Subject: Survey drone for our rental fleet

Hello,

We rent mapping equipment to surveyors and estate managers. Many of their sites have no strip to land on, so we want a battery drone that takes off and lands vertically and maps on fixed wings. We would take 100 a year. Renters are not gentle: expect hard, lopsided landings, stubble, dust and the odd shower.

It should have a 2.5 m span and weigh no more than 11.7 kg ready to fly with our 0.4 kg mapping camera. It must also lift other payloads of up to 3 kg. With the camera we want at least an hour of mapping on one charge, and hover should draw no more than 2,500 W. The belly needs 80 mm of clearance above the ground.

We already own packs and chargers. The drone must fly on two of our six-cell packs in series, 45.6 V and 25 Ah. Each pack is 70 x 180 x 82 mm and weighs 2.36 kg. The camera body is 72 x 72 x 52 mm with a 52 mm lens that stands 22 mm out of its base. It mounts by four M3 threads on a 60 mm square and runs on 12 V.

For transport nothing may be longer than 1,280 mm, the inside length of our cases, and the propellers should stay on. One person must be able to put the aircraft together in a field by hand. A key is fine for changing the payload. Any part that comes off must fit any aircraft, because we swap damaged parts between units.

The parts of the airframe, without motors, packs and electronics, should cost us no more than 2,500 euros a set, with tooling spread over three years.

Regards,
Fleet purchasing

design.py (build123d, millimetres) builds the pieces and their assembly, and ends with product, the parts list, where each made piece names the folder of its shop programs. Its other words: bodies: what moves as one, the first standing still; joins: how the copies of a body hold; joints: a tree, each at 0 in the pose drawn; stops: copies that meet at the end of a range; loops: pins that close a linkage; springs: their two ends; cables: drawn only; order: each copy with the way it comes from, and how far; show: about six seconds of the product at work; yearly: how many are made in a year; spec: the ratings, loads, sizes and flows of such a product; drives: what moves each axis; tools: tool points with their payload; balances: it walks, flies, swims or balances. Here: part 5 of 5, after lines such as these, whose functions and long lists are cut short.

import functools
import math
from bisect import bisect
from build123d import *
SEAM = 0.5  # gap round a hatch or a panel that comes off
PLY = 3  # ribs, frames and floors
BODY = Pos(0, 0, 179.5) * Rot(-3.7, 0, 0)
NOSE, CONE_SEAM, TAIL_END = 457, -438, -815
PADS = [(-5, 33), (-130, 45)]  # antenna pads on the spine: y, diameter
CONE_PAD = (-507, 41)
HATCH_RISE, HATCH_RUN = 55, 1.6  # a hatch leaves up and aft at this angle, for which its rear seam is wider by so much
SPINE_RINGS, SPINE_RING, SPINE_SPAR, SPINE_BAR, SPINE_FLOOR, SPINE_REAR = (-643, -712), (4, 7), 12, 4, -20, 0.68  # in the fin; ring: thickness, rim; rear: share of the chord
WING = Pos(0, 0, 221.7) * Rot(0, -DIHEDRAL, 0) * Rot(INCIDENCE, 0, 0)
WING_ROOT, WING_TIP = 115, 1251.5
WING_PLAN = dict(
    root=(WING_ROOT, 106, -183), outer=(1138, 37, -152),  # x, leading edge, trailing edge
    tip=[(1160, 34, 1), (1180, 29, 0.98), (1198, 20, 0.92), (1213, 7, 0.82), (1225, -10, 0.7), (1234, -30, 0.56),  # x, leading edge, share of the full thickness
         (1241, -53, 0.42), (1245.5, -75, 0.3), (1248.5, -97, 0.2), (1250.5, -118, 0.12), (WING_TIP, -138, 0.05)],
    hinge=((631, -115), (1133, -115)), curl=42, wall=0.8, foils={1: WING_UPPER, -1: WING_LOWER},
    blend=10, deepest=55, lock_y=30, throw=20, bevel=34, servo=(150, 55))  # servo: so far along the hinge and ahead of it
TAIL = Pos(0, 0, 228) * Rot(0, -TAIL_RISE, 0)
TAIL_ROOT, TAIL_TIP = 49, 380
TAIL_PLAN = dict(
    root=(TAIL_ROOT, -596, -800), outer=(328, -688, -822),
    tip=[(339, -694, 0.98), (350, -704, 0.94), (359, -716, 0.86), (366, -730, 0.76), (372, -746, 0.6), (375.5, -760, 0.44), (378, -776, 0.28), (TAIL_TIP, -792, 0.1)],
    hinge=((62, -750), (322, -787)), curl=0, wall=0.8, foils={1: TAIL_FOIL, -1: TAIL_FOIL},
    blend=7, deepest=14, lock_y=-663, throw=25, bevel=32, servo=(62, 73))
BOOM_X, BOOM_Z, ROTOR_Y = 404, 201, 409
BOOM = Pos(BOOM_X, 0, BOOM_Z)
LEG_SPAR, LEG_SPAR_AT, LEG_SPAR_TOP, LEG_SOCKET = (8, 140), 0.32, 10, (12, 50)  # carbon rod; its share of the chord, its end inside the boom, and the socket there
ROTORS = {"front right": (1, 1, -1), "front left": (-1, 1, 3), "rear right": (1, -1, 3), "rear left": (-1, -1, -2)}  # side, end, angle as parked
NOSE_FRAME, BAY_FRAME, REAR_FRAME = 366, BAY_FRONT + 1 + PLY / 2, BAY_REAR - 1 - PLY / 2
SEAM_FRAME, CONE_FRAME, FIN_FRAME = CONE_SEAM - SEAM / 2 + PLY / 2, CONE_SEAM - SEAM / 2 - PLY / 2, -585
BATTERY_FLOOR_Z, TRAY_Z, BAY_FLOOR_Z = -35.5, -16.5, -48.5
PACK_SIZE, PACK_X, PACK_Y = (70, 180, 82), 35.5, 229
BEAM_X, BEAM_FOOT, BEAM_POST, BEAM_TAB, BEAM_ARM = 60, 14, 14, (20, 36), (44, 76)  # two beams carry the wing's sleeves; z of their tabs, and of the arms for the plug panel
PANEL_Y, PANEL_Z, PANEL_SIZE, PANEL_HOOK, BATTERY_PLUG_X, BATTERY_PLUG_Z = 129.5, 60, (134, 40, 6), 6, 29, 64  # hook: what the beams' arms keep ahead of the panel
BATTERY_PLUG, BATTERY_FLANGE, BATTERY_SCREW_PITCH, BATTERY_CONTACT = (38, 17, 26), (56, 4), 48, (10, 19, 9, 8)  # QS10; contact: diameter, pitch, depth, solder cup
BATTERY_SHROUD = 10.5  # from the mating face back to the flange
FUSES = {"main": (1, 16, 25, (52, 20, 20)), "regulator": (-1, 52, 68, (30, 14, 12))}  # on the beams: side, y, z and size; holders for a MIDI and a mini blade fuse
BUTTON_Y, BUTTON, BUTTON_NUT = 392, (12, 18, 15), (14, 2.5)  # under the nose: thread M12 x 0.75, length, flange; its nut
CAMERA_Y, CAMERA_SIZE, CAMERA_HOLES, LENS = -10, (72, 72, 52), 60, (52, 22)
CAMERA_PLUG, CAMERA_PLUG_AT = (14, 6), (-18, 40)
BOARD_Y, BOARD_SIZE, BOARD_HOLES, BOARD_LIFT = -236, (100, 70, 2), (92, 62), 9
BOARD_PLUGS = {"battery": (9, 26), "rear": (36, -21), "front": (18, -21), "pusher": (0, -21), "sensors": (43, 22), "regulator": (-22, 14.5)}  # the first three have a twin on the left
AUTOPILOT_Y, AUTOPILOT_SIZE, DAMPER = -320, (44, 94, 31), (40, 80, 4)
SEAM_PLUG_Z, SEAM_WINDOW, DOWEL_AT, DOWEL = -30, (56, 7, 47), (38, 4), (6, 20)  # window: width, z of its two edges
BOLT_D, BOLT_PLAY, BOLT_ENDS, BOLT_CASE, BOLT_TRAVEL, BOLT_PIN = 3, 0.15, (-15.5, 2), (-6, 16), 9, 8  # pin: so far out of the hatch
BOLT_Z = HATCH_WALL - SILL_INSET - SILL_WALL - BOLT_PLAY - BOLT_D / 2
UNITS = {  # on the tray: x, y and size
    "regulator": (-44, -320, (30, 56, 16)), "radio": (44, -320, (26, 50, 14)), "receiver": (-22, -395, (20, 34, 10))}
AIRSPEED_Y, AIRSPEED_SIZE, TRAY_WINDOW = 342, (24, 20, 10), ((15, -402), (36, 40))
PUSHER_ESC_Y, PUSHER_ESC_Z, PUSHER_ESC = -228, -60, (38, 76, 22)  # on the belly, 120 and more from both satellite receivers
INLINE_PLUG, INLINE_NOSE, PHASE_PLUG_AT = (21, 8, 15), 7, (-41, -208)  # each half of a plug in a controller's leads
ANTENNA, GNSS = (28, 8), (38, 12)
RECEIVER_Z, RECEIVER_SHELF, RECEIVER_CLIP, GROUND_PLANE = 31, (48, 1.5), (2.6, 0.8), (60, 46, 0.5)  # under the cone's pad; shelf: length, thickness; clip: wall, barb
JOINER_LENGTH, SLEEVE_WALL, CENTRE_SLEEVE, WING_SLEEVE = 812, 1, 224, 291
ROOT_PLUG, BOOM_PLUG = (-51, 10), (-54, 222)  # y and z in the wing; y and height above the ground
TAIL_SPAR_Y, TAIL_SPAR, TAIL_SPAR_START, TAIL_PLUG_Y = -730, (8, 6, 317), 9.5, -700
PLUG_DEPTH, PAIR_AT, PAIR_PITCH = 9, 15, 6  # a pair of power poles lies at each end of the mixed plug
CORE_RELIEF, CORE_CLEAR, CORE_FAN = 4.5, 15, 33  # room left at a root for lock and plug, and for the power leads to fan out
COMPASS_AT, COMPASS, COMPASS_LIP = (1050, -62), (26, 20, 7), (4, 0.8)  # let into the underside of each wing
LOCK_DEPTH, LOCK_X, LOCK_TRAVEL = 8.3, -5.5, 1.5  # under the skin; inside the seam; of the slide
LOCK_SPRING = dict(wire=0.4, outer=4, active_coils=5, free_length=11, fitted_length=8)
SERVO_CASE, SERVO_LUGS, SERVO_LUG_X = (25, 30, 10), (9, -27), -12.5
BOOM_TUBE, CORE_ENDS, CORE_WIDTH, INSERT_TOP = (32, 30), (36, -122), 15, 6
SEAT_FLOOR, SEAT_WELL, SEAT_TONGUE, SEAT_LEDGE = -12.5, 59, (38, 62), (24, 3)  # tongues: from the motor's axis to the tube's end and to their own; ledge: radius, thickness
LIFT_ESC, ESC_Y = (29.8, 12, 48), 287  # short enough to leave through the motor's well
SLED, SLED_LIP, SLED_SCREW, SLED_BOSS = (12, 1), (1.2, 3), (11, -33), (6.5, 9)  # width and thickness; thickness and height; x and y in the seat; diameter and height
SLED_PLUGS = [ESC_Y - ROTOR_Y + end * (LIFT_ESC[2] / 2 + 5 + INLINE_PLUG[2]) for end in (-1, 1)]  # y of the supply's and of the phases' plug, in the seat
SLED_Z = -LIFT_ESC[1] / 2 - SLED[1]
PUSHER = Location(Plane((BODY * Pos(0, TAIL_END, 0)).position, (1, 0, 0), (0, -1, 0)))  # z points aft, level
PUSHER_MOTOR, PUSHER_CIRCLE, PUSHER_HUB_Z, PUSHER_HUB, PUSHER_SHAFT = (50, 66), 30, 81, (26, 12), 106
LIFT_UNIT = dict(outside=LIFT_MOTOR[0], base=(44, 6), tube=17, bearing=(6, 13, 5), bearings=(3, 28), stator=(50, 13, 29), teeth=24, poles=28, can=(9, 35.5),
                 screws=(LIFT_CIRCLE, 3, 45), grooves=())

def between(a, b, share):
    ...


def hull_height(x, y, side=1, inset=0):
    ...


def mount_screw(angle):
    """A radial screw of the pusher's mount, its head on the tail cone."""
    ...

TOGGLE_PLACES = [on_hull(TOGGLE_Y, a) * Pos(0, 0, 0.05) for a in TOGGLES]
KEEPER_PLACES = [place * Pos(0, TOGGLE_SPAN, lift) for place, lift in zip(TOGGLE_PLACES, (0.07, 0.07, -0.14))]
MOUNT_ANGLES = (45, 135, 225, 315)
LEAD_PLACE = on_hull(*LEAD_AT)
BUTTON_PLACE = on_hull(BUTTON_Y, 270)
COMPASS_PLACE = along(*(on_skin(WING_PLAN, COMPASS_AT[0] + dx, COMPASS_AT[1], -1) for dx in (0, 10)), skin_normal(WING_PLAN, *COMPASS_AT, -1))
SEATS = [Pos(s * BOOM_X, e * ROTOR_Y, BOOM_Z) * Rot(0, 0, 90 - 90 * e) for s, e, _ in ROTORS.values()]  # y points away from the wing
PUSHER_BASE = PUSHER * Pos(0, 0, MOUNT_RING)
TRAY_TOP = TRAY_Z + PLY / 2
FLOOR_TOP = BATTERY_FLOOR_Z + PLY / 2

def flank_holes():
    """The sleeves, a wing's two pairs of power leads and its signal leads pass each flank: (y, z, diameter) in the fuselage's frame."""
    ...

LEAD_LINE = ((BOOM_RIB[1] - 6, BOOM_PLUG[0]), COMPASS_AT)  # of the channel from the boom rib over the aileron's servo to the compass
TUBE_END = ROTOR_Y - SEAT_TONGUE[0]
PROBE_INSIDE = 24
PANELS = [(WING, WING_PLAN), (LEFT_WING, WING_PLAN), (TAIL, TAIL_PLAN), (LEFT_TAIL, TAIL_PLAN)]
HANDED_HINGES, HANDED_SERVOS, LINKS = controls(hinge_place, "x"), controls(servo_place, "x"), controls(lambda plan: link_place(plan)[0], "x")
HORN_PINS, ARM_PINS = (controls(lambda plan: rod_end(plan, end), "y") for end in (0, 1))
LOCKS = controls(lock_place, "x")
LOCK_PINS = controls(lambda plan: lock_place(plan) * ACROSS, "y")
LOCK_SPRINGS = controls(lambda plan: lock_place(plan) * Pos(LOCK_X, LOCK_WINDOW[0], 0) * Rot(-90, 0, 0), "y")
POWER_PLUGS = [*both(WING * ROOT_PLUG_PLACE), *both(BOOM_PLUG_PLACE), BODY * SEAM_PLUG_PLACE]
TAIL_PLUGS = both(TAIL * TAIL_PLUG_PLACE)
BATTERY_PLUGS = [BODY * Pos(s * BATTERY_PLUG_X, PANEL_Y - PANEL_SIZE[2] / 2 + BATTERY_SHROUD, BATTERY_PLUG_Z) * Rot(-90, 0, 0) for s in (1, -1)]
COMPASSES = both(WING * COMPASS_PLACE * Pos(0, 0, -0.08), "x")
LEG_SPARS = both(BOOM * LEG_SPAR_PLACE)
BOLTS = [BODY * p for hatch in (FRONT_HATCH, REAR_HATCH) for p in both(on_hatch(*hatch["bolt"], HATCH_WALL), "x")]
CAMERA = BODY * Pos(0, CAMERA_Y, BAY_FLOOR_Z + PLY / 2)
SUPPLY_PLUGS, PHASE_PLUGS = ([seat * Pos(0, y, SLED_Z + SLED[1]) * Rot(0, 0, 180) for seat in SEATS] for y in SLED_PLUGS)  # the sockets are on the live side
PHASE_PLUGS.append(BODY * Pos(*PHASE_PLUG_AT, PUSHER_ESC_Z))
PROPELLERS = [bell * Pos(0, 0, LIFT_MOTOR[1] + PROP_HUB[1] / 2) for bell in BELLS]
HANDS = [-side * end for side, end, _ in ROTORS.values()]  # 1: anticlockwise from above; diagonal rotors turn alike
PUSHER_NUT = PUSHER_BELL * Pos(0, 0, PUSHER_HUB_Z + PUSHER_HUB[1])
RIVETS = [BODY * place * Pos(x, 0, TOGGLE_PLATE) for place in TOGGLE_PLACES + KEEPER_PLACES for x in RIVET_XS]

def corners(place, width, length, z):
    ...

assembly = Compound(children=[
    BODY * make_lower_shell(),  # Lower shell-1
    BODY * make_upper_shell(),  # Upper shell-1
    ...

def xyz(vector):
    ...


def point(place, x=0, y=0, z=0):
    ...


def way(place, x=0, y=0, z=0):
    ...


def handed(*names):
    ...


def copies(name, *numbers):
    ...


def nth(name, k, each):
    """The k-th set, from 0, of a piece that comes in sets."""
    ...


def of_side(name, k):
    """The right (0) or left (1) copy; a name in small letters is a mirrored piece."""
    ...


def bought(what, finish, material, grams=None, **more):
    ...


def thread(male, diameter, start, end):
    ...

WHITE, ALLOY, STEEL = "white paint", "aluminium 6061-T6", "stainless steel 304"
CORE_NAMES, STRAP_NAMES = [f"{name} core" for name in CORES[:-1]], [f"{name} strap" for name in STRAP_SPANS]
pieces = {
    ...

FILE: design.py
    "Battery pack": bought("lithium-polymer battery pack 6S 22.8 V 25 Ah with balance lead, protection and thermistor", "dark grey plastic", "PVC", 2360),
    "Main fuse": bought("MIDI fuse 175 A 58 V in its covered holder", "black plastic", "PA6", 30),
    "Regulator fuse": bought("mini blade fuse 5 A 58 V in its covered holder", "black plastic", "PA6", 5),
    "Battery socket": bought("anti-spark socket QS10-S, female, 180 A, 400 A peak", "black plastic", "PA6", 24),
    "Battery plug": bought("panel plug QS10, male, 180 A, 400 A peak", "black plastic", "PA6", 24,
                           threads=[thread(False, 3, (x, 0, -BATTERY_SHROUD), (x, 0, -BATTERY_SHROUD - BATTERY_FLANGE[1])) for x in (BATTERY_SCREW_PITCH / 2, -BATTERY_SCREW_PITCH / 2)]),
    "Power socket": bought("panel socket, 4 x 60 A and 10 signal poles, floating contacts", "black plastic", "PA6", 11),
    "Power plug": bought("panel plug, 4 x 60 A and 10 signal poles", "black plastic", "PA6", 11),
    "Supply socket": bought("keyed in-line socket, 2 x 60 A and 2 signal poles", "yellow plastic", "PA6", 4),
    "Supply plug": bought("keyed in-line plug, 2 x 60 A and 2 signal poles", "yellow plastic", "PA6", 4),
    "Phase socket": bought("keyed in-line socket, 3 x 60 A", "yellow plastic", "PA6", 4),
    "Phase plug": bought("keyed in-line plug, 3 x 60 A", "yellow plastic", "PA6", 4),
    "Camera plug": bought("keyed plug, 6 poles, 3 A", "black plastic", "PA6", 2),
    "Servo socket": bought("panel socket, 3 poles, 5 A", "black plastic", "PA6", 1),
    "Servo plug": bought("panel plug, 3 poles, 5 A", "black plastic", "PA6", 1),
    "Autopilot": bought("autopilot 5 V with gyroscopes, accelerometers, barometer and 14 outputs", "orange paint", ALLOY, 75),
    "Regulator": bought("step-down regulator, 60 V main and standby inputs with change-over; 5 V 5 A, 7.4 V 8 A and 12 V 3 A out", "black paint", ALLOY, 48),
    "Data radio": bought("data radio 900 MHz 5 V 1 W", "dark grey paint", ALLOY, 32),
    "Control receiver": bought("radio control receiver 2.4 GHz 5 V", "black plastic", "ABS", 10),
    "Arming button": bought("latching push button 12 mm with lamp, 2 poles, 24 V 2 A, IP65", STEEL, STEEL, 7, threads=[thread(True, BUTTON[0], (0, 0, 0), (0, 0, -BUTTON[1]))]),
    "Button nut": bought("panel nut M12 x 0.75", STEEL, STEEL, 1, threads=[thread(False, BUTTON[0], (0, 0, 0), (0, 0, BUTTON_NUT[1]))]),
    "Compass": bought("three-axis compass on CAN, 5 V, sealed", "white plastic", "ABS", 7),
    "Radio antenna": bought("patch antenna 900 MHz", "black plastic", "ABS", 10),
    "Satellite receiver": bought("satellite receiver 5 V", "black plastic", "ABS", 26),
    "Airspeed sensor": bought("digital airspeed sensor 5 V", "black plastic", "ABS", 6),
    "Airspeed probe": bought("pitot-static probe 6 x 128", ALLOY, ALLOY, 8),
    "Camera": bought("mapping camera 26 MP, 25 mm lens, 12 V", "black paint", ALLOY, 400,
                     threads=[thread(False, 3, p.position, point(p, z=7)) for p in corners(Location(), CAMERA_HOLES, CAMERA_HOLES, 0)]),
}

# ---------------------------------------------------------------- joins, joints and drives

# Screws and nuts in metal threads get medium thread locker, but for the thumb screws and the pusher's nut, which lock by their nylon
# The mount's radial screws and the button's nut bear on ABS, and get a locker made for plastics (Loctite 425) instead
bodies, joins, joints, loops, drives, springs, stops = {"frame": []}, [], [], [], [], [], []


def join(how, first, *others):
    joins.extend([first, other, how] for other in others)


def hinge(name, place, axis, on="frame", **more):
    joints.append({"name": name, "type": "hinge", "on": on, "moves": name, "at": point(place), "axis": way(place, *axis), **more})


def sprung_slide(name, copy, place, travel, spring, fixed_end, moving_end, guide, on="frame"):
    bodies[name] = [copy]
    joints.append({"name": name, "type": "slide", "on": on, "moves": name, "at": point(place), "axis": way(place, y=math.copysign(1, travel)), "range": [0, abs(travel)]})
    springs.append({"copy": spring, "from": [on, fixed_end], "to": [name, moving_end]})
    stops.append({"joint": name, "at": abs(travel), "between": [copy, guide]})


FRAMES = ["Nose frame-1", "Bay frame-1", "Rear frame-1", "Seam frame-1"]
RAILS, SLEEVES, TAPES = copies("Seam rail", 1, 2), ["Main centre sleeve-1", "Rear centre sleeve-1"], ["Front sill tape-1", "Rear sill tape-1"]
HATCH_WAY = way(BODY * Rot(90 - HATCH_RISE, 0, 0), z=1)
TRAY_UNITS = ["Board carrier-1", "Autopilot damper-1", "Regulator-1", "Data radio-1", "Control receiver-1"]
FLOOR_UNITS, BEAMS, BEAM_UNITS = ["Airspeed sensor-1", *copies("Battery stop", 1, 2)], copies("Wing beam", 1, 2), ["Main fuse-1", "Regulator fuse-1"]
SEAM_BACKERS = ["Fin spine-1", "Top strap-1", "Keel strap-1"]
HULL_STRAPS = [f"{name}-1" for name in handed(*STRAP_NAMES)]
# "glue" is epoxy in the airframe. Light electronic units, fuse holders and the autopilot on its damper are stuck on with foam tape, and a lift controller and its plugs
# on their sled with thin transfer tape; all peel off for changing. A lift controller slides in its tube on heat paste. Sills and gaskets hold by their own adhesive
for half in ("Lower", "Upper"):
    join("glue", f"{half} paste-1", f"{half} shell-1", *FRAMES, *HULL_STRAPS, "Nose block-1")
join("glue", "Lower paste-1", "Battery floor-1", "Avionics tray-1")
join("glue", "Lower shell-1", "Upper shell-1", "Keel backer-2", "Controller cradle-1")
join("glue", "Controller cradle-1", "Phase plug-5")
join("glue", "Upper shell-1", *TAPES, *copies("Flank backer", 3, 4), "Radio antenna-1", "Satellite receiver-1", "Right wing fairing-1", "Left wing fairing-1")
join("glue", "Battery floor-1", *FRAMES[:2], *FLOOR_UNITS)
join("glue", "Avionics tray-1", *FRAMES[2:], *TRAY_UNITS)
join("glue", "Autopilot damper-1", "Autopilot-1")
join("glue", "Probe socket-1", "Nose block-1", "Airspeed probe-1")
join("glue", "Seam frame-1", "Power socket-5")
join("glue", "Bay paste-1", "Bay shell-1", "Front bay rib-1", "Rear bay rib-1", "Bay floor-1")
join("glue", "Cone frame-1", "Cone tray-1", "Power plug-5", *copies("Dowel", 1, 2))
join("glue", "Cone tray-1", "Fin frame-1")
join("glue", "Receiver cradle-1", "Ground plane-1")
join("snap", "Receiver cradle-1", "Satellite receiver-2")
join("glue", "Right cone half-1", "Left cone half-1")
join("press", "Camera plug-1", "Camera-1")  # held by the friction of its contacts
for name, count in (("Supply", len(SUPPLY_PLUGS)), ("Phase", len(PHASE_PLUGS))):
    for n in range(1, count + 1):
        join("press", f"{name} plug-{n}", f"{name} socket-{n}")  # likewise
join("snap", "Right cone half-1", "Grommet-1")
# The flat feet of latches and keepers are bedded in epoxy on the curved shell, so that their rivets clamp no air gap
join("glue", "Right cone half-1", *copies("Toggle base", 1, 3))
join("glue", "Left cone half-1", *copies("Toggle base", 2, 3))
join("glue", "Upper shell-1", *copies("Keeper", 1, 2))
join("glue", "Lower shell-1", "Keeper-3")
for k, end in enumerate(("Front", "Rear")):
    name = f"{end.lower()} hatch"
    bodies[name] = [f"{end} hatch-1", f"{end} tongue-1", f"{end} heel-1", *nth("Hatch bolt case", k, 2)]
    joints.append({"name": name, "type": "slide", "on": "frame", "moves": name, "at": point(BOLTS[2 * k]), "axis": HATCH_WAY, "range": [0, 200], "comes_out": True,
                   "after": {f"hatch bolt {2 * k + n}": BOLT_TRAVEL for n in (1, 2)}, "holds_by": [f"Hatch bolt-{2 * k + 1}", f"{end} sill-1"]})
    join("glue", *bodies[name])
    join("glue", f"{end} sill-1", TAPES[k], f"{end} gasket-1")
    join("glue", f"Bay bar-{k + 1}", *nth("Bay washer", k, 2))
    join("glue", f"{end} bay rib-1", "Bay floor-1", f"Bay bar-{k + 1}")
    join("tie", f"Battery strap-{k + 1}", *copies("Battery pack", 1, 2), "Battery floor-1")
    join("press", f"Battery plug-{k + 1}", f"Battery socket-{k + 1}")  # held by the friction of its sprung contacts, and pulled by hand

for k, place in enumerate(BOLTS):
    sprung_slide(f"hatch bolt {k + 1}", f"Hatch bolt-{k + 1}", place, BOLT_TRAVEL, f"Hatch bolt spring-{k + 1}", point(place, 0, BOLT_CASE[1] - 1, BOLT_Z),
                 point(place, 0, BOLT_ENDS[1], BOLT_Z), f"Hatch bolt case-{k + 1}", on=("front hatch", "rear hatch")[k // 2])

WING_RIB_NAMES = ("Root rib", "Aileron rib", "Tip rib", "boom rib")
for k in (0, 1):
    def side(*names):
        return [of_side(name, k) for name in names]

    join("glue", RAILS[k], *FRAMES[1:3], *side(*STRAP_NAMES[1:]), *copies("Nut pad", k + 1, k + 3))
    for n, frame in zip((k + 1, k + 3), FRAMES[1:3]):
        join("glue", f"Nut pad-{n}", frame, f"Tee nut-{n}")  # the nut's prongs bite into the pad as well
    join("glue", BEAMS[k], *FRAMES[1:3], *SLEEVES, "Upper paste-1", "Plug panel-1", BEAM_UNITS[k])
    join("glue", *side("wing fairing"), *SLEEVES, f"Power socket-{k + 1}")
    join("glue", *side("cone paste", "cone half"), "Cone frame-1", "Fin frame-1", "Tail socket-1", "Receiver cradle-1", *SEAM_BACKERS)
    join("glue", *side("cone half", "tail fairing", "Flank backer"), "Keel backer-1", "Mount liner-1", "Fin skid-1")
    join("glue", *side("tail fairing", "Servo socket"))
    for bed, cap_name in (("wing paste", "Upper spar cap"), ("lower wing skin", "Lower spar cap")):
        join("glue", *side(bed, cap_name, *WING_RIB_NAMES, *CORE_NAMES))
    join("glue", *side("lower wing skin", "wing bead", "Wing shroud", "wing servo frame", "Compass"))
    for panel in ("wing", "tail"):
        join("glue", *side(f"upper {panel} skin", f"{panel} paste", f"{panel} bead", f"lower {panel} skin"))
    join("glue", *side("Spar web", "Upper spar cap", "Lower spar cap", "Root rib", "Tip rib", "boom rib"))
    for sleeve_name in ("Main wing sleeve", "Rear wing sleeve"):
        join("glue", *side(sleeve_name, "Root rib", "boom rib"))
    join("glue", *side("boom rib", "Front hardpoint", "Rear hardpoint"), f"Power socket-{k + 3}")
    join("glue", *side("Root rib", "Power plug", "Lock pin"))
    for bed in ("tail paste", "lower tail skin"):
        join("glue", *side(bed, "Tail root rib", "Tail tip rib", "tail core"))
    join("glue", *side("lower tail skin", "tail bead", "Tail shroud", "tail servo frame"))
    join("glue", *side("Tail root rib", "Tail spar", "Servo plug"), f"Lock pin-{k + 3}")
    join("glue", *side("Tail spar", "Tail tip rib", "tail core"))
    join("glue", *side("Boom tube", "Boom core", "leg socket", "Upper boom shell", "Lower boom shell"))
    join("glue", *side("Boom core"), f"Power plug-{k + 3}")
    join("press", *side("Boom core"), *nth("Insert", k, 2))  # knurled, and melted in with a hot tip
    join("glue", *side("Upper boom shell", "Lower boom shell", "pylon"))
    join("glue", *side("pylon"), *nth("Saddle pad", k, 4))
    join("glue", *side("Leg spar", "leg socket", "leg"))
    join("glue", *side("leg", "Lower boom shell", "Foot pad"))
    for n in (k + 1, k + 3):
        join("glue", f"Motor seat-{n}", f"Motor plate-{n}", *side("Boom tube", "Upper boom shell", "Lower boom shell"))
        join("glue", *(f"{name}-{n}" for name in ("Controller sled", "Lift controller", "Supply plug", "Phase socket")))

LIFT_PROPELLERS = [f"{'Anticlockwise' if hand > 0 else 'Clockwise'} propeller-{HANDS[:k + 1].count(hand)}" for k, hand in enumerate(HANDS)]
for k, name in enumerate(ROTORS):
    bodies[f"{name} rotor"] = [f"Lift bell-{k + 1}", f"Lift flux ring-{k + 1}", *nth("Lift bearing inner ring", k, 2), LIFT_PROPELLERS[k], f"Propeller plate-{k + 1}",
                               *nth("Propeller screw", k, 2)]
    hinge(f"{name} rotor", PROPELLERS[k], (0, 0, HANDS[k]))
    drives.append({"joint": f"{name} rotor", "by": [f"Lift stator-{k + 1}", f"Lift flux ring-{k + 1}"], "rated": 1.1, "peak": 2, "speed": 9000 * 6})
bodies["pusher"] = ["Pusher shaft-1", "Pusher bell-1", "Pusher flux ring-1", *copies("Pusher bearing inner ring", 1, 2), "Pusher propeller-1", "Propeller washer-1", "Propeller nut-1"]
hinge("pusher", PUSHER_NUT, (0, 0, -1))
drives.append({"joint": "pusher", "by": ["Pusher stator-1", "Pusher flux ring-1"], "rated": 1.6, "peak": 2.5, "speed": 8000 * 6})

SURFACES = [(k % 2, panel, surface) for k, (panel, surface) in enumerate([("wing", "aileron")] * 2 + [("tail", "ruddervator")] * 2)]

for n, (k, panel, surface) in enumerate(SURFACES):
    name, throw, title = f"{('right', 'left')[k]} {surface}", PANELS[n][1]["throw"], surface.title()
    tray, sheet, lever, cloth = (of_side(piece, k) for piece in (f"{surface} tray", f"{title} sheet", f"{surface} horn", f"{title} hinge"))
    bodies[name] = [tray, sheet, lever]
    bodies[f"{name} servo"] = [f"Servo arm-{n + 1}"]
    bodies[f"{name} rod"] = [of_side(f"{title} pushrod", k), *nth("Clevis nut", n, 2), *nth("Clevis", n, 2), *nth("Clevis pin", n, 2)]
    join("glue", tray, sheet, lever)
    join("glue", cloth, sheet, of_side(f"upper {panel} skin", k), of_side(f"{panel.title()} shroud", k))
    for clevis_name, pin_name in zip(nth("Clevis", n, 2), nth("Clevis pin", n, 2)):
        join("press", clevis_name, pin_name)  # a clevis is sold with its pin fixed in one leaf, and springs open to go on
    hinge(name, LINKS[n], (1, 0, 0), range=[-throw, throw], flexes=cloth)
    hinge(f"{name} servo", HANDED_SERVOS[n], (1, 0, 0), range=[-throw, throw])
    hinge(f"{name} rod", ARM_PINS[n], (1, 0, 0), on=f"{name} servo")
    loops.append({"between": [f"{name} rod", name], "at": point(HORN_PINS[n]), "axis": way(HORN_PINS[n], 1)})
    drives.append({"joint": f"{name} servo", "by": [f"Servo case-{n + 1}", f"Servo arm-{n + 1}"], "rated": 0.5, "peak": 0.9, "speed": 500})
    sprung_slide(f"{('right', 'left')[k]} {panel} lock", f"{('Right', 'Left')[k]} lock slide-{n // 2 + 1}", LOCKS[n], -LOCK_TRAVEL, f"Lock spring-{n + 1}", point(LOCK_SPRINGS[n]),
                 point(LOCK_SPRINGS[n], z=LOCK_SPRING["fitted_length"]), of_side(f"{panel} fairing", k))

# ---------------------------------------------------------------- order of assembly

UP, DOWN = [0, 0, 1], [0, 0, -1]
RISE, SINK, FORE, AFT = way(BODY, z=1), way(BODY, z=-1), way(BODY, y=1), way(BODY, y=-1)
OUT = ([1, 0, 0], [-1, 0, 0])


def put(names, come_from=None, travel=60, **more):
    return {"put": [names] if isinstance(names, str) else names, **({"from": come_from, "travel": travel} if come_from else {}), **more}


def group(name, *steps):
    return {"group": name, "steps": list(steps)}


def by_path(names, *moves):
    return put(names, path=list(moves))


def poured(*names):
    return [put(name, in_place="poured") for name in names]


def screwed(name, places, first=1, travel=30):
    return [put(f"{name}-{k}", way(place, z=1), travel) for k, place in enumerate(places, first)]


def surface_steps(n):
    """A control surface is built on the bench with its cloth between sheet and tray, and laid into the open panel."""
    k, _, surface = SURFACES[n]
    name = f"{('right', 'left')[k]} {surface}"
    (tray, sheet, _), below = bodies[name], way(HANDED_HINGES[n], z=-1)
    return [group(name, put(sheet), put(of_side(f"{surface.title()} hinge", k), below), put(tray, below)), put(f"@{name}", way(HANDED_HINGES[n], z=1))]


def control_steps(n):
    """Horn, servo, cover and pushrod of a closed panel."""
    k, _, surface = SURFACES[n]
    name, below = f"{('right', 'left')[k]} {surface}", way(HANDED_SERVOS[n], z=-1)
    rod, near_nut, far_nut, near, far, *pins = bodies[f"{name} rod"]
    return [put(bodies[name][2], way(LINKS[n], z=-1)),
            put([f"Servo case-{n + 1}", f"Servo arm-{n + 1}"], below), put(nth("Servo screw", n, 2), below), put(f"Servo cover-{n + 1}", below), put(nth("Cover screw", n, 2), below),
            group(f"{name} rod", put(rod), *(put(c, way(HORN_PINS[n], z=-1)) for c in (near_nut, near)), *(put(c, way(ARM_PINS[n], z=-1)) for c in (far_nut, far))),
            put(f"@{name} rod", way(LINKS[n], z=-1)), put(pins, way(HORN_PINS[n], 1), 12)]


def wing_steps(k):
    def side(*names):
        return [of_side(name, k) for name in names]

    up, inward = way(PANELS[k][0], z=1), way(LOCK_PINS[k], z=-1)
    return [put(side("lower wing skin")), put(side("Lower spar cap"), up), put(side("Spar web"), up), put(side(*WING_RIB_NAMES), up, 80), put(side("Upper spar cap"), up),
            put(side("Main wing sleeve", "Rear wing sleeve"), OUT[1 - k], WING_SLEEVE + 20), put(side("Power plug"), inward), put(side("Lock pin"), way(LOCK_PINS[k], z=1), 20),
            put(f"Power socket-{k + 3}", UP), put(side("Wing shroud", "wing servo frame"), up), put(side(*CORE_NAMES), up), *surface_steps(k),
            *poured(*side("wing bead", "wing paste")), put(side("upper wing skin"), up, 90),
            put(side("Front hardpoint", "Rear hardpoint"), UP), put(side("Compass"), way(COMPASSES[k], z=-1)), *control_steps(k)]


def tail_steps(k):
    def side(*names):
        return [of_side(name, k) for name in names]

    up, inward, outward = way(PANELS[k + 2][0], z=1), way(LOCK_PINS[k + 2], z=-1), way(LOCK_PINS[k + 2], z=1)
    return [put(side("lower tail skin")), put(side("Tail root rib", "Tail tip rib", "Tail shroud", "tail servo frame"), up), put(side("Tail spar"), inward, TAIL_SPAR[2]),
            put(side("Servo plug"), inward), put(f"Lock pin-{k + 3}", outward, 16), put(side("tail core"), up), *surface_steps(k + 2),
            *poured(*side("tail bead", "tail paste")), put(side("upper tail skin"), up), *control_steps(k + 2)]


def lift_motor(k):
    return [*(f"{name}-{k + 1}" for name in ("Lift motor base", "Lift stator", "Lift flux ring", "Lift bell")), *nth("Lift bearing outer ring", k, 2), *nth("Lift bearing inner ring", k, 2)]


def boom_steps(k):
    def side(*names):
        return [of_side(name, k) for name in names]

    name, down_leg = ("right", "left")[k], way(LEG_SPARS[k], z=1)
    steps = [put(side("Boom tube")), group(f"{name} core", put(side("Boom core")), put(nth("Insert", k, 2), DOWN)), put(f"@{name} core", [0, -1, 0], TUBE_END + CORE_ENDS[0] + 10),
             put(f"Power plug-{k + 3}", UP), put(side("leg socket"), [0, 1, 0], TUBE_END)]
    for n in (k, k + 2):
        steps += [group(f"seat {n + 1}", put(f"Motor seat-{n + 1}"), put(f"Motor plate-{n + 1}", DOWN)), put(f"@seat {n + 1}", way(SEATS[n], y=1))]
    steps += [put(side("Lower boom shell"), DOWN), put(side("Upper boom shell"), UP), put(side("pylon"), UP), put(nth("Saddle pad", k, 4), UP), put(side("Leg spar"), down_leg),
              put(side("leg"), down_leg, LEG_SPAR[1]), put(side("Foot pad"), DOWN)]
    for n in (k, k + 2):
        train = zip(("Supply socket", "Supply plug", "Lift controller", "Phase socket", "Phase plug"), (SLED_PLUGS[0], SLED_PLUGS[0], ESC_Y - ROTOR_Y, SLED_PLUGS[1], SLED_PLUGS[1]))
        steps += [*(by_path(f"{part}-{n + 1}", way(SEATS[n], y=-y), [0, 0, 60]) for part, y in train), put(f"Controller sled-{n + 1}", in_place="threaded"),
                  put(f"Sled screw-{n + 1}", DOWN), put(lift_motor(n), UP), put(nth("Motor screw", n, 4), DOWN)]
    return steps


def lock_steps(n):
    name = f"{('right', 'left')[n % 2]} {SURFACES[n][1]} lock"
    return [put(bodies[name], way(LOCKS[n], z=1)), put(f"Lock spring-{n + 1}", way(LOCK_PINS[n], z=1), 30)]


def unlocked(n):
    return {f"{('Right', 'Left')[n % 2]} lock slide-{n // 2 + 1}": way(LOCKS[n], y=-LOCK_TRAVEL)}


def hatch_steps(k, name):
    """A hatch gets its bolts on the bench, and is shut with both drawn back."""
    cover, tongue, heel = bodies[name][:3]
    return [group(name, put(cover), put([tongue, heel], SINK),
                  *(put([f"{part}-{n + 1}" for part in ("Hatch bolt case", "Hatch bolt", "Hatch bolt spring")], way(BOLTS[n], z=-1), 30) for n in (2 * k, 2 * k + 1))),
            put(f"@{name}", HATCH_WAY, 200, aside={f"Hatch bolt-{n + 1}": way(BOLTS[n], y=BOLT_TRAVEL) for n in (2 * k, 2 * k + 1)})]


# The harness is laid before each shell is closed, and has no step of its own
# Panel plugs are bonded in while mated with their sockets, and lock pins while they stand in a jig's bush, which lines them up
# All six sleeves are bonded on one jig of two ground steel mandrels, which sets their pitch to 0.05, so that any wing fits any fuselage
# The packs are plugged in last, when every other plug is mated and the propellers are on
order = [
    put("Right cone half-1"), *poured("Right cone paste-1"),
    group("cone frames", put("Cone frame-1"), put("Cone tray-1", AFT), put("Fin frame-1", AFT), put(["Power plug-5", *copies("Dowel", 1, 2)], FORE)),
    put(["Flank backer-1", "Keel backer-1", "Tail socket-1", "Mount liner-1", *SEAM_BACKERS], OUT[1], 80), put(["@cone frames"], OUT[1], 130),
    group("antenna", put("Receiver cradle-1"), put("Ground plane-1", SINK, 20), put("Satellite receiver-2", FORE)), put("@antenna", OUT[1], 100),
    group("left half", put("Left cone half-1"), put("Flank backer-2", OUT[0], 80), *poured("Left cone paste-1")), put("@left half", OUT[1], 80),
    put("Fin skid-1", way(BODY, 0, -0.1, -1), 20), put("Grommet-1", way(BODY * LEAD_PLACE, z=1), 20),
    *(put(of_side("tail fairing", k), way(LOCK_PINS[k + 2], z=1)) for k in (0, 1)),
    *(step for k in (0, 1) for step in (put(f"Servo socket-{k + 1}", way(TAIL_PLUGS[k], z=1)), *lock_steps(k + 2))),
    *(put([f"Toggle {part}-{k}" for part in ("base", "lever", "loop")], way(BODY * place, z=1)) for k, place in enumerate(TOGGLE_PLACES, 1)),
    *screwed("Rivet", RIVETS[:6]),
    group("pusher drive", put("Pusher mount-1"),
          put(["Pusher base-1", "Pusher stator-1", "Pusher flux ring-1", "Pusher bell-1", "Pusher shaft-1", *copies("Pusher bearing outer ring", 1, 2),
               *copies("Pusher bearing inner ring", 1, 2)], way(PUSHER, z=1)),
          put(nth("Pusher screw", 0, 4), way(PUSHER, z=-1))),
    put("@pusher drive", way(PUSHER, z=1)), *screwed("Mount screw", map(mount_screw, MOUNT_ANGLES)),
    group("fuselage",
          put("Lower shell-1"), put(["Keel backer-2", "Controller cradle-1"], RISE, 90), put("Phase plug-5", RISE, 90),
          put("Arming button-1", way(BODY * BUTTON_PLACE, z=1)), put("Button nut-1", way(BODY * BUTTON_PLACE, z=-1), 25),
          group("skeleton", put("Bay frame-1"), put("Battery floor-1", FORE), put("Nose frame-1", FORE), put(FLOOR_UNITS, RISE), put(BEAMS, AFT), put("Rear frame-1", AFT),
                put(RAILS[0], OUT[0]), put(RAILS[1], OUT[1]), put("Avionics tray-1", AFT), put("Seam frame-1", AFT), put("Power socket-5", AFT),
                *(put(HULL_STRAPS[k + 2::2], OUT[k], 30) for k in (0, 1)), put(nth("Nut pad", 0, 2), AFT, 20), put(nth("Nut pad", 1, 2), FORE, 20),
                put(nth("Tee nut", 0, 4), RISE), *(put(BEAM_UNITS[k], OUT[1 - k], 30) for k in (0, 1)),
                group("plug panel", put("Plug panel-1"), put(copies("Battery plug", 1, 2), AFT), put(nth("Plug screw", 0, 4), FORE)), put("@plug panel", RISE),
                put(TRAY_UNITS, RISE, 150), put(["Autopilot-1", "Power board-1"], RISE, 130), put(nth("Board screw", 0, 4), RISE, 120)),
          *poured("Lower paste-1"), put("@skeleton", RISE, 120), put("Nose block-1", RISE), put(HULL_STRAPS[:2], RISE),
          group("top", put("Upper shell-1"), put([*TAPES, *copies("Flank backer", 3, 4), "Radio antenna-1", "Satellite receiver-1"], SINK, 130),
                put(["Front sill-1", "Rear sill-1"], SINK, 130), put(["Front gasket-1", "Rear gasket-1"], RISE, 80), *poured("Upper paste-1")),
          put("@top", RISE, 130), put("Probe socket-1", FORE), put("Airspeed probe-1", FORE), put(SLEEVES, OUT[0], CENTRE_SLEEVE + 10),
          *(step for k in (0, 1) for step in (put(of_side("wing fairing", k), OUT[k]), put(f"Power socket-{k + 1}", way(POWER_PLUGS[k], z=1)), *lock_steps(k))),
          put(copies("Sleeve screw", 1, 2), UP),
          *(put(f"Keeper-{k}", way(BODY * place, z=1)) for k, place in enumerate(KEEPER_PLACES, 1)), *screwed("Rivet", RIVETS[6:], 7)),
    put("@fuselage", FORE,
        aside={f"Toggle {part}-{k}": way(BODY * place, z=8) for k, place in enumerate(TOGGLE_PLACES, 1) for part in ("lever", "loop")}),
    by_path("Pusher controller-1", way(BODY, y=110), way(BODY, z=-70)), by_path("Cradle bar-1", way(BODY, y=5), way(BODY, z=15), way(BODY, y=60), way(BODY, z=-70)),
    put(copies("Cradle screw", 1, 2), FORE, 40), by_path("Phase socket-5", way(BODY, y=9), way(BODY, z=20), way(BODY, y=90), way(BODY, z=-90)),
    *hatch_steps(1, "rear hatch"),
    group("payload bay", put("Bay floor-1"), put("Front bay rib-1", FORE), put("Rear bay rib-1", AFT), put(copies("Bay bar", 1, 2), RISE), put(nth("Bay washer", 0, 4), SINK, 20),
          *poured("Bay paste-1"), put("Bay shell-1", SINK, 90), put("Camera-1", RISE, 90), put(nth("Camera screw", 0, 4), SINK), put("Camera plug-1", AFT, 20)),
    put("@payload bay", SINK, 120), put(nth("Bay screw", 0, 4), SINK, 100),
    put(["Main joiner-1", "Rear joiner-1"], OUT[0], 560),
    *(step for k, name in enumerate(("right", "left")) for step in (
        group(f"{name} tail", *tail_steps(k)), put(f"@{name} tail", way(LOCK_PINS[k + 2], z=1), 80, aside=unlocked(k + 2)),
        group(f"{name} wing", *wing_steps(k)), put(f"@{name} wing", OUT[k], 320, aside=unlocked(k)),
        group(f"{name} boom", *boom_steps(k)), put(f"@{name} boom", DOWN, 80), put([f"Front boom screw-{k + 1}", f"Rear boom screw-{k + 1}"], UP))),
    put(LIFT_PROPELLERS, UP), put(nth("Propeller plate", 0, 4), UP), put(nth("Propeller screw", 0, 8), UP),
    *(put(name, way(PUSHER, z=1)) for name in ("Pusher propeller-1", "Propeller washer-1", "Propeller nut-1")),
    put(copies("Battery pack", 1, 2), RISE, 160), put(copies("Battery strap", 1, 2), in_place="threaded"),
    by_path(copies("Battery socket", 1, 2), way(BODY, y=15), way(BODY, z=80)), *hatch_steps(0, "front hatch"),
]

# ---------------------------------------------------------------- cables

RED, BLACK, SIGNAL, HOSE = "red silicone", "black silicone", "grey plastic", "clear"
cables = []


def route(place, *points):
    return [(place * Pos(*p)).position for p in points]


def cable(diameter, finish, points, sides=(1,)):
    for s in sides:
        ps = [Vector(s * p.X, p.Y, p.Z) for p in points]
        cables.append({"d": diameter, "finish": finish,
                       "through": [["frame", xyz(p), xyz((ps[min(k + 1, len(ps) - 1)] - ps[max(k - 1, 0)]).normalized())] for k, p in enumerate(ps)]})


# Rails
#   45.6 V, 4 x 55 A peak: for each lift motor a 60 A fuse and a plug on the board, a 12 AWG pair on two 60 A poles of its own in root and boom plug,
#   a coiled service loop, a 60 A controller between two plugs, and three 12 AWG phases
#   45.6 V, 60 A peak: a 60 A fuse and a plug on the board, a 12 AWG pair to a controller set to 60 A, and three 12 AWG phases through its plug and the cone's to the pusher
#   45.6 V, 3 A: from behind the shunts, where it is counted, through a 5 A fuse and a plug on the board to the regulator. Its standby input, which draws nothing until
#   the main one fails, is fed from ahead of the main fuse through a 5 A fuse of its own, so that no drive's fuse takes the controls with it. The regulator gives
#   7.4 V, 8 A: the autopilot's servo rail, and from it a three-core lead through each root plug to each of the four servos
#   5 V, 5 A: autopilot, and from it radio, receiver, two satellite receivers, the two compasses in the wings and the airspeed sensor
#   12 V, 3 A: camera, with its trigger, on a plug and with slack to lower the bay
# Each controller has a signal lead from the autopilot beside its supply. Only the pusher has a shaft sensor, and no motor a brake. The 5 V for the five controllers' opto inputs
# runs through the arming button under the nose, 188 from the nearest rotor: with the button out no motor turns, whatever the autopilot does. Its second pole
# tells the autopilot. The kill switch of the radio stops all five from afar, and pulling either battery plug, at the rim of the front hatch, isolates all.
# A grey cable is a bundle of signal and supply cores, and the small plugs at the units' ends are left out
BOTH, POLES = (1, -1), ((1, RED), (-1, BLACK))
MAIN_LEAD, MOTOR_LEAD, XT60_PITCH, XT30_PITCH, BEND = 8.5, 4, 7.2, 5, 15  # 6 and 12 AWG over their silicone; the radius on each side of the grommet
LOOP_Y, LOOP_RADIUS, LOOP_PITCH, LOOP_TURNS = 140, 11.5, 16, 3.5  # coiled in the tube, a lift controller's leads pay out 200, and let it come out of the well
INLINE_Z, INLINE_PITCH = INLINE_PLUG[1] / 2, 6
BOARD_TOP, PACK_TOP = TRAY_TOP + BOARD_LIFT + BOARD_SIZE[2], FLOOR_TOP + PACK_SIZE[2]
(wing_y, wing_z), (flank_y, flank_z) = ROOT_PLUG, flank_holes()[3][:2]


def on_board(name, dx=0, dy=0, dz=0):
    return BOARD_PLUGS[name][0] + dx, BOARD_Y + BOARD_PLUGS[name][1] + dy, BOARD_TOP + dz


def pilot(x, end):
    """Up out of a front (1) or rear (-1) socket of the autopilot."""
    y, z = AUTOPILOT_Y + end * (AUTOPILOT_SIZE[1] / 2 - 13), TRAY_TOP + DAMPER[2] + 13
    return [(x, y, z), (x, y + end, z + 10)]


def unit_end(name, end, dx=0):
    """The middle of the front (1) or rear (-1) face of a unit on the tray."""
    x, y, size = UNITS[name]
    return x + dx, y + end * size[1] / 2, TRAY_TOP + size[2] / 2


def fuse_end(name, end):
    side, y, z, (length, _, height) = FUSES[name]
    return side * (BEAM_X - PLY / 2 - height / 2), y + end * length / 2, z


def cup(k, pole, rise=0):
    """Behind a solder cup of the right (0) or left (1) battery plug; a thin lead is soldered to its upper rim."""
    return route(BATTERY_PLUGS[k], (pole * BATTERY_CONTACT[1] / 2, -rise, -BATTERY_PLUG[2] - BATTERY_CONTACT[3]))


def service_loop(end, start, lag=0):
    """Points in the boom along a coil toward its front (1) or rear (-1), from the angle `start`, and `lag` further out."""
    coil = [(start + 45 * k, LOOP_Y + lag + LOOP_PITCH * k / 8) for k in range(round(8 * LOOP_TURNS) + 1)]
    eased = [(start, LOOP_Y - 16), (start + 8, LOOP_Y + lag - 6), *coil[1:-1], (coil[-1][0] - 8, coil[-1][1] + 5)]
    return [(LOOP_RADIUS * math.cos(math.radians(a)), end * y, LOOP_RADIUS * math.sin(math.radians(a))) for a, y in eased]


def inline_end(place, end, x=0, z=0):
    """The back of an in-line socket (1) or plug (-1)."""
    return route(place, (x, end * INLINE_PLUG[2], INLINE_Z + z))


for pole, colour in POLES:
    for k, s in enumerate(BOTH):  # a pack's own leads
        x = s * BATTERY_PLUG_X + pole * BATTERY_CONTACT[1] / 2
        cable(MAIN_LEAD, colour, route(BODY, (x, PACK_Y + 85, PACK_TOP), (x, PACK_Y + 63, PACK_TOP + 15), (x, PACK_Y + 5, PACK_TOP + 27), (x, PANEL_Y + 50, BATTERY_PLUG_Z + 1))
              + route(BATTERY_PLUGS[k], (pole * BATTERY_CONTACT[1] / 2, 0, BATTERY_PLUG[2])))
    twist = [(16 + 16 * math.cos(n * math.pi / 12) + pole * 4.7 * math.cos(n * math.pi / 6), -45 - 10 * n, 23 + pole * 4.7 * math.sin(n * math.pi / 6)) for n in range(13)]
    start = route(BODY, fuse_end("main", -1)) if pole > 0 else cup(1, -1) + route(BODY, (-38, 72, 50), (-16, 36, 29), (17, -8, 23))
    cable(MAIN_LEAD, colour, start + route(BODY, *twist, (pole * 6.5, BOARD_Y + 44, 16), (pole * BOARD_PLUGS["battery"][0], *on_board("battery")[1:])))
cable(MAIN_LEAD, RED, cup(0, 1) + route(BODY, (40, 86, 58), (47, 58, 31), fuse_end("main", 1)))
cable(MAIN_LEAD, BLACK, cup(0, -1) + route(BODY, *((27 * math.cos(a), 62 - 27 * math.sin(a), BATTERY_PLUG_Z + 4) for a in map(math.radians, range(0, 181, 45)))) + cup(1, 1))

cable(2, RED, cup(0, 1, 5) + route(BODY, (34, 94, 76), (20, 89, 79), (-30, 88, 79), (-49, 80, 71), fuse_end("regulator", 1)))
for pole, colour in POLES:
    start = route(BODY, fuse_end("regulator", -1)) if pole > 0 else cup(1, -1, 5) + route(BODY, (-41, 86, 71), (-42, 40, 72))
    cable(2, colour, start + route(BODY, *((-46 - 1.2 * pole, y, z) for y, z in ((0, 73), (-90, 66), (REAR_FRAME, 50), (-250, 44))), (-52 - 2 * pole, -276, 4), unit_end("regulator", 1, -4 - 1.5 * pole)))
    cable(2, colour, route(BODY, *(on_board("regulator", pole * XT30_PITCH / 2, dy, dz) for dy, dz in ((0, 0), (-1, 18))), (-27 + 1.2 * pole, BOARD_Y, 24), (-28 + 1.2 * pole, -262, 22),
                           (-38 + 1.5 * pole, -278, 2), unit_end("regulator", 1, 3 + 1.5 * pole)))

SOCKET_Y, SOCKET_Z = ROTOR_Y + SLED_PLUGS[0] - INLINE_PLUG[2], SLED_Z + SLED[1] + INLINE_Z
for end, name, lane in ((1, "front", 30), (-1, "rear", 46)):  # to the front and the rear lift motors
    for pole, colour in POLES:
        pin, close, x = end * PAIR_AT + pole * PAIR_PITCH / 2, end * 6.5 + pole * 2.2, lane - pole * 2.2
        cable(MOTOR_LEAD, colour, route(BODY, on_board(name, -pole * XT60_PITCH / 2), on_board(name, -pole * XT60_PITCH / 2, 2, 20), on_board(name, 4 - pole * 2.6, 24, 37),
                                        (x, REAR_FRAME, 33), (x, -92, 33), (x + 5, flank_y + pin - 8, 38), (BEAM_X + 6, flank_y + pin, flank_z - 2))
              + route(WING, (90, wing_y + pin, wing_z), (WING_ROOT - SEAM - PLUG_DEPTH, wing_y + pin, wing_z)), BOTH)
        cable(MOTOR_LEAD, colour, route(WING, (WING_ROOT + PLUG_DEPTH, wing_y + pin, wing_z), (WING_ROOT + CORE_FAN + 4, wing_y + close, wing_z), (WING_ROOT + 60, wing_y + close, wing_z),
                                        (BOOM_X - 62, BOOM_PLUG[0] + close, wing_z), (BOOM_X - 38, BOOM_PLUG[0] + close, wing_z))
              + route(Pos(BOOM_X, BOOM_PLUG[0] + pin, BOOM_PLUG[1] + PLUG_DEPTH), (-12, 0, 7.5), (0, 0, 0)), BOTH)
        y = BOOM_PLUG[0] + pin
        cable(MOTOR_LEAD, colour, route(BOOM, (0, y, BOOM_PLUG[1] - BOOM_Z - SEAM - PLUG_DEPTH), (5 * pole, y + end * 8, 1.5), (11 * pole, y + end * 27, -1),
                                        *service_loop(end, 90 - 90 * pole), (-INLINE_PITCH * pole, end * SOCKET_Y, SOCKET_Z)), BOTH)
    cable(3, SIGNAL, route(BOOM, (0, BOOM_PLUG[0] + end * 3, BOOM_PLUG[1] - BOOM_Z - SEAM - PLUG_DEPTH), (1, BOOM_PLUG[0] + end * 6, 0), (3.5, BOOM_PLUG[0] + end * 16, -6), (9.5, BOOM_PLUG[0] + end * 40, -6.5),
                           *service_loop(end, -34, 2.5), (0, end * SOCKET_Y, SOCKET_Z)), BOTH)
cable(3, SIGNAL, route(BODY, *pilot(14, 1), (17, -277, 30), (28, BOARD_Y, 41), (38, REAR_FRAME, 33), (38, -92, 33), (44, flank_y - 9, 39),
                       (BEAM_X + 6, flank_y, flank_z - 2)) + route(WING, (90, wing_y, wing_z), (WING_ROOT - SEAM - PLUG_DEPTH, wing_y, wing_z)), BOTH)
cable(3, SIGNAL, route(WING, (WING_ROOT + PLUG_DEPTH, wing_y, wing_z - 2), (BOOM_X - 38, BOOM_PLUG[0], wing_z - 3))
      + route(Pos(BOOM_X, BOOM_PLUG[0], BOOM_PLUG[1] + PLUG_DEPTH), (-12, 0, 2.5), (-2, 0, 0)), BOTH)

ESC_FRONT, ESC_LEAD_Z = PUSHER_ESC_Y + PUSHER_ESC[1] / 2, PUSHER_ESC_Z + 14
for d, colour, lane in ((MOTOR_LEAD, RED, 1), (MOTOR_LEAD, BLACK, 0), (3, SIGNAL, -1)):  # to the pusher's controller, down through the tray's right slot
    pole, off = 2 * lane - 1, 4.3 * lane
    start = [on_board("pusher", pole * XT60_PITCH / 2), on_board("pusher", pole * XT60_PITCH / 2, -1, 19), (10, -268 - off, 32 + off)] if lane >= 0 else [*pilot(4, 1), (14, -279, 30)]
    cable(d, colour, route(BODY, *start, (40, -268 - off, 32 + off), (60 + off, -256, 8), (62 + off, -238, TRAY_Z), (58 + off, -212, -38),
                           *((31 - (20 + off) * math.cos(a), ESC_FRONT - 8 + (20 + off) * math.sin(a), ESC_LEAD_Z) for a in map(math.radians, (150, 105, 60))), (11 - off, ESC_FRONT, ESC_LEAD_Z)))
cable(3, SIGNAL, route(BODY, *pilot(0, -1), (1, AUTOPILOT_Y - 48, 22), (4, -388, 2), (3, -402, -24)) + route(POWER_PLUGS[4], (0, 0, -PLUG_DEPTH - 10), (0, 0, -PLUG_DEPTH)))  # to the cone

for lane in (-1, 0, 1):
    x, pole_x = 4.3 * lane, INLINE_PITCH * lane
    for place, supply, phases in zip(SEATS, SUPPLY_PLUGS, PHASE_PLUGS):
        cable(*((3, SIGNAL), (MOTOR_LEAD, RED), (MOTOR_LEAD, BLACK))[lane], inline_end(supply, -1, -pole_x) + route(place, (pole_x, ESC_Y - LIFT_ESC[2] / 2 - ROTOR_Y, SOCKET_Z + 1)))
        cable(MOTOR_LEAD, BLACK, route(place, (pole_x, ESC_Y + LIFT_ESC[2] / 2 - ROTOR_Y, SOCKET_Z + 1)) + inline_end(phases, 1, -pole_x))
        cable(MOTOR_LEAD, BLACK, inline_end(phases, -1, -pole_x) + route(place, (x, -48, -1.5), (x, -32, -7.5), (x, -LIFT_UNIT["base"][0] / 2, SEAT_FLOOR + 3.5)))
for lane, (dy, dz), colour, pin in zip((-1, 0, 1), ((-2.1, -1.2), (0, 2.4), (2.1, -1.2)), (BLACK, RED, BLACK), (-PAIR_AT - PAIR_PITCH / 2, PAIR_PITCH / 2 - PAIR_AT, PAIR_AT - PAIR_PITCH / 2)):
    x = PHASE_PLUG_AT[0] + INLINE_PITCH * lane  # the pusher's phases, under the tray and along the cone's keel
    cable(MOTOR_LEAD, colour, route(BODY, (-8 - 4.3 * lane, ESC_FRONT, ESC_LEAD_Z), (-13 - 3 * lane, ESC_FRONT + 11 - 3 * lane, ESC_LEAD_Z), (-25, ESC_FRONT + 15 - 4.3 * lane, ESC_LEAD_Z - 1),
                                    (x + 4, ESC_FRONT + 8 - 3 * lane, PUSHER_ESC_Z + 8)) + inline_end(PHASE_PLUGS[4], 1, INLINE_PITCH * lane))
    cable(MOTOR_LEAD, colour, inline_end(PHASE_PLUGS[4], -1, INLINE_PITCH * lane) + route(BODY, (-36 + 4.3 * lane, -270, -52), (-18 + 4.3 * lane, -350, -42), (pin, -408, SEAM_PLUG_Z - 2))
          + route(POWER_PLUGS[4], (pin, 0, -PLUG_DEPTH)))
    cable(MOTOR_LEAD, colour, route(POWER_PLUGS[4], (pin, 0, SEAM + PLUG_DEPTH))
          + route(BODY, (0.8 * pin, -468, SEAM_PLUG_Z - 2), (dy, CONE_PAD[0], -36 + dz), (dy, FIN_FRAME, -17 + dz), (dy, SPINE_RINGS[0], -12 + dz), (2 + dy, SPINE_RINGS[1], -13 + dz))
          + route(BODY * LEAD_PLACE, *((-dz, way_ * (BEND - (BEND - way_ * dy) * math.cos(a)), -2 - way_ * (1 + (BEND - way_ * dy) * math.sin(a)))
                                       for way_ in (1, -1) for a in map(math.radians, (75, 45, 15)[::way_])), (-dz, -42, BEND - 1 + dy))
          + route(PUSHER_BASE * Rot(0, 0, -32 + 5 * dz + 2 * dy), (35, 0, -3), (PUSHER_MOTOR[0] / 2, 0, 7)))
# The pusher's shaft sensor, under the phases; ahead of the cone's plug its cores run on to the controller in the autopilot's two bundles
cable(1.5, SIGNAL, route(POWER_PLUGS[4], (-1, -2, SEAM + PLUG_DEPTH))
      + route(BODY, (0, -468, SEAM_PLUG_Z - 5), (0, CONE_PAD[0], -39.1), (0, FIN_FRAME, -20.1), (0, SPINE_RINGS[0], -15.1), (2, SPINE_RINGS[1], -16.1))
      + route(BODY * LEAD_PLACE, *((3.1, way_ * BEND * (1 - math.cos(a)), -2 - way_ * (1 + BEND * math.sin(a)))
                                   for way_ in (1, -1) for a in map(math.radians, (75, 45, 15)[::way_])), (3.1, -42, BEND - 1))
      + route(PUSHER_BASE * Rot(0, 0, -50), (35, 0, -3), (PUSHER_MOTOR[0] / 2, 0, 7)))


def on_lead_line(share, z):
    return (*(between(a, b, share) for a, b in zip(*LEAD_LINE)), z)


OUTWARD = [(WING_ROOT + PLUG_DEPTH, wing_y, wing_z + 2), (BOOM_X - 38, BOOM_PLUG[0], wing_z + 2), (BOOM_X - 10, BOOM_PLUG[0], 10.6), on_lead_line(0.02, 7.4), on_lead_line(0.05, 7)]
for points in (
        route(WING, *OUTWARD, on_lead_line(0.45, 6)) + route(HANDED_SERVOS[0], (-SERVO_CASE[0], 1, 2)),
        route(POWER_PLUGS[4], (4, 2, SEAM + PLUG_DEPTH)) + route(BODY, (6, CONE_FRAME - 18, -20), (9, CONE_FRAME - 22, 0), (12, CONE_FRAME - 40, 10), (14, CONE_PAD[0], 11), (12, FIN_FRAME, 18), (6, -670, 12))
        + route(TAIL, (16, TAIL_PLUG_Y + 2, 0), (28, TAIL_PLUG_Y, 0), (TAIL_ROOT - SEAM - PLUG_DEPTH, TAIL_PLUG_Y, 0)),
        route(TAIL, (TAIL_ROOT + PLUG_DEPTH, TAIL_PLUG_Y, 0), (TAIL_ROOT + 32, TAIL_PLUG_Y, 0)) + route(HANDED_SERVOS[2], (-SERVO_CASE[0], -17, 2))):
    for lift, colour in ((-1.1, BLACK), (0, RED), (1.1, SIGNAL)):
        cable(1.1, colour, [p + Vector(0, 0, lift) for p in points], BOTH)
cable(2, SIGNAL, route(WING, *((x, y + 2, z) for x, y, z in (*OUTWARD, on_lead_line(0.4, 8.5), on_lead_line(0.62, 8.5))))
      + route(WING * COMPASS_PLACE, (-COMPASS[0] / 2 - 20, 0, 5), (-COMPASS[0] / 2, 0, 4.5)), BOTH)

for pole, colour in POLES:
    dx = 1.2 * pole
    cable(2, colour, route(BODY, unit_end("regulator", -1, 2 * dx), (-40 + dx, -360, 0), (-34 + dx, -364, 15 - dx), (-22, -360, 21 - dx), *pilot(-13 - dx, -1)[::-1]))
SLACK = [(-35, -150, 7), (-36, -132, -8), (-30, -108, -34), (0, -85, -36), (20, -105, -36), (0, -130, -30), (-18, -100, -12)]
CAMERA_LEAD = CAMERA_Y - CAMERA_SIZE[1] / 2 - 10, BAY_FLOOR_Z + PLY / 2 + CAMERA_PLUG_AT[1]
FLANK = [(72, REAR_FRAME, 20), (82, -60, 10), (80, BAY_FRAME, 20), (80, PACK_Y, 12), (74, 322, 8)]
for points in (
        [on_board("sensors"), on_board("sensors", 1, -6, 13), on_board("sensors", 3, -24, 15), (46, -266, 12), (32, -272, 12), (16, -274, 19), (10, -280, 19), *pilot(9, 1)[::-1]],  # current and voltage
        [unit_end("regulator", 1, 10), (-33, -279, -1), (-28, -274, 10), (-17, -274, 18), (-10, -280, 19), *pilot(-9, 1)[::-1]],  # 5 V
        [unit_end("regulator", 1, -10), (-58, -270, 8), (-50, -215, 18), (-30, REAR_FRAME, 18), *SLACK, (CAMERA_PLUG_AT[0], *CAMERA_LEAD)],  # 12 V
        [*pilot(-11.3, 1), (-12, -282, 26), (-11, -268, 38), (-12, -240, 42), (-22, -200, 26), (-27, REAR_FRAME, 19), *((x + 3, y, z + 2) for x, y, z in SLACK),
         (CAMERA_PLUG_AT[0] + 3, *CAMERA_LEAD)],  # trigger
        [unit_end("radio", -1), (42, -358, -1), (36, -362, 14), (24, -359, 20), *pilot(15, -1)[::-1]],
        [unit_end("receiver", 1), (-18, -372, 2), (-12, -371, 15), (-6, -362, 20), *pilot(-4, -1)[::-1]],
        [unit_end("radio", 1), (54, -275, 14), (50, -240, 48), (30, REAR_FRAME, 58), (20, -90, 76), (0, PADS[0][0] - ANTENNA[0] / 2 + 1, hull_height(0, PADS[0][0]) - 4)],
        [*pilot(-4, 1), (-7, -280, 34), (-8, -250, 50), (-6, REAR_FRAME, 60), (0, PADS[1][0] - GNSS[0] / 2, hull_height(0, PADS[1][0]) - 8)],
        [*pilot(-17.3, 1), (-26, -281, 21), (-60, -262, 17), *((-x, y, z) for x, y, z in FLANK), (-44, 338, -14), (-AIRSPEED_SIZE[0] / 2, AIRSPEED_Y, FLOOR_TOP + 5)]):
    cable(2, SIGNAL, route(BODY, *points))
cable(2, SIGNAL, route(BODY, *pilot(17.3, 1), (26, -281, 21), (60, -262, 17), *FLANK, (40, 350, 0), (24, NOSE_FRAME, -4))
      + route(BODY * BUTTON_PLACE, (-8, -6, -BUTTON[1] - 14), (0, 0, -BUTTON[1])))
cable(2, SIGNAL, route(POWER_PLUGS[4], (0, 3.5, SEAM + PLUG_DEPTH)) + route(BODY, (0, CONE_FRAME - 18, -19), (0, CONE_FRAME - 21, 0), (0, CONE_FRAME - 24, 26), (0, CONE_FRAME - 35, RECEIVER_Z + 5),
                                                                                   (0, CONE_PAD[0] + GNSS[0] / 2, RECEIVER_Z + 5)))

for x, y in ((-4, NOSE - PROBE_INSIDE), (4, NOSE - 13)):  # total and static pressure
    cable(3, HOSE, route(BODY, (x, AIRSPEED_Y, FLOOR_TOP + AIRSPEED_SIZE[2]), (x, AIRSPEED_Y + 8, -12), (x, NOSE_FRAME, -8), (2 * x if x > 0 else 0, y - 24, 0), (max(x - 1, 0), y, 0)))

# ---------------------------------------------------------------- at work: lift-off, transition, controls checked, cruise

LIFT = [f"{name} rotor" for name in ROTORS]


def stick(roll=0, pitch=0, yaw=0):
    wing, tail = WING_PLAN["throw"], TAIL_PLAN["throw"]
    return {"right aileron servo": -roll * wing, "left aileron servo": roll * wing, "right ruddervator servo": (pitch + yaw) * tail, "left ruddervator servo": (pitch - yaw) * tail}


product = {
    "name": "Sparrow M25 fixed-wing VTOL survey drone",
    "yearly": 100,
    "pieces": pieces, "bodies": bodies, "joins": joins, "joints": joints, "loops": loops, "stops": stops, "springs": springs, "drives": drives, "cables": cables, "order": order,
    "balances": True,
    "tools": [{"on": "Bay floor-1", "at": point(CAMERA), "payload_kg": 3}],
    "show": [
        {"move": {name: 1080 for name in LIFT}, "seconds": 1.5, "steady": True},
        {"move": {**{name: 2160 for name in LIFT}, "pusher": 720, **stick(pitch=-1)}, "seconds": 1.5, "steady": True},
        {"move": {**{name: 2520 for name in LIFT}, "pusher": 1440, **stick(roll=1, yaw=1)}, "seconds": 1, "steady": True},
        {"move": {"pusher": 2160, **stick(roll=-1, yaw=-1)}, "seconds": 1, "steady": True},
        {"move": {"pusher": 2880, **stick()}, "seconds": 1, "steady": True},
    ],
    "spec": {"size": [2500, None, None], "grams": 11700, "volts": 45.6, "watts": 2500},
}
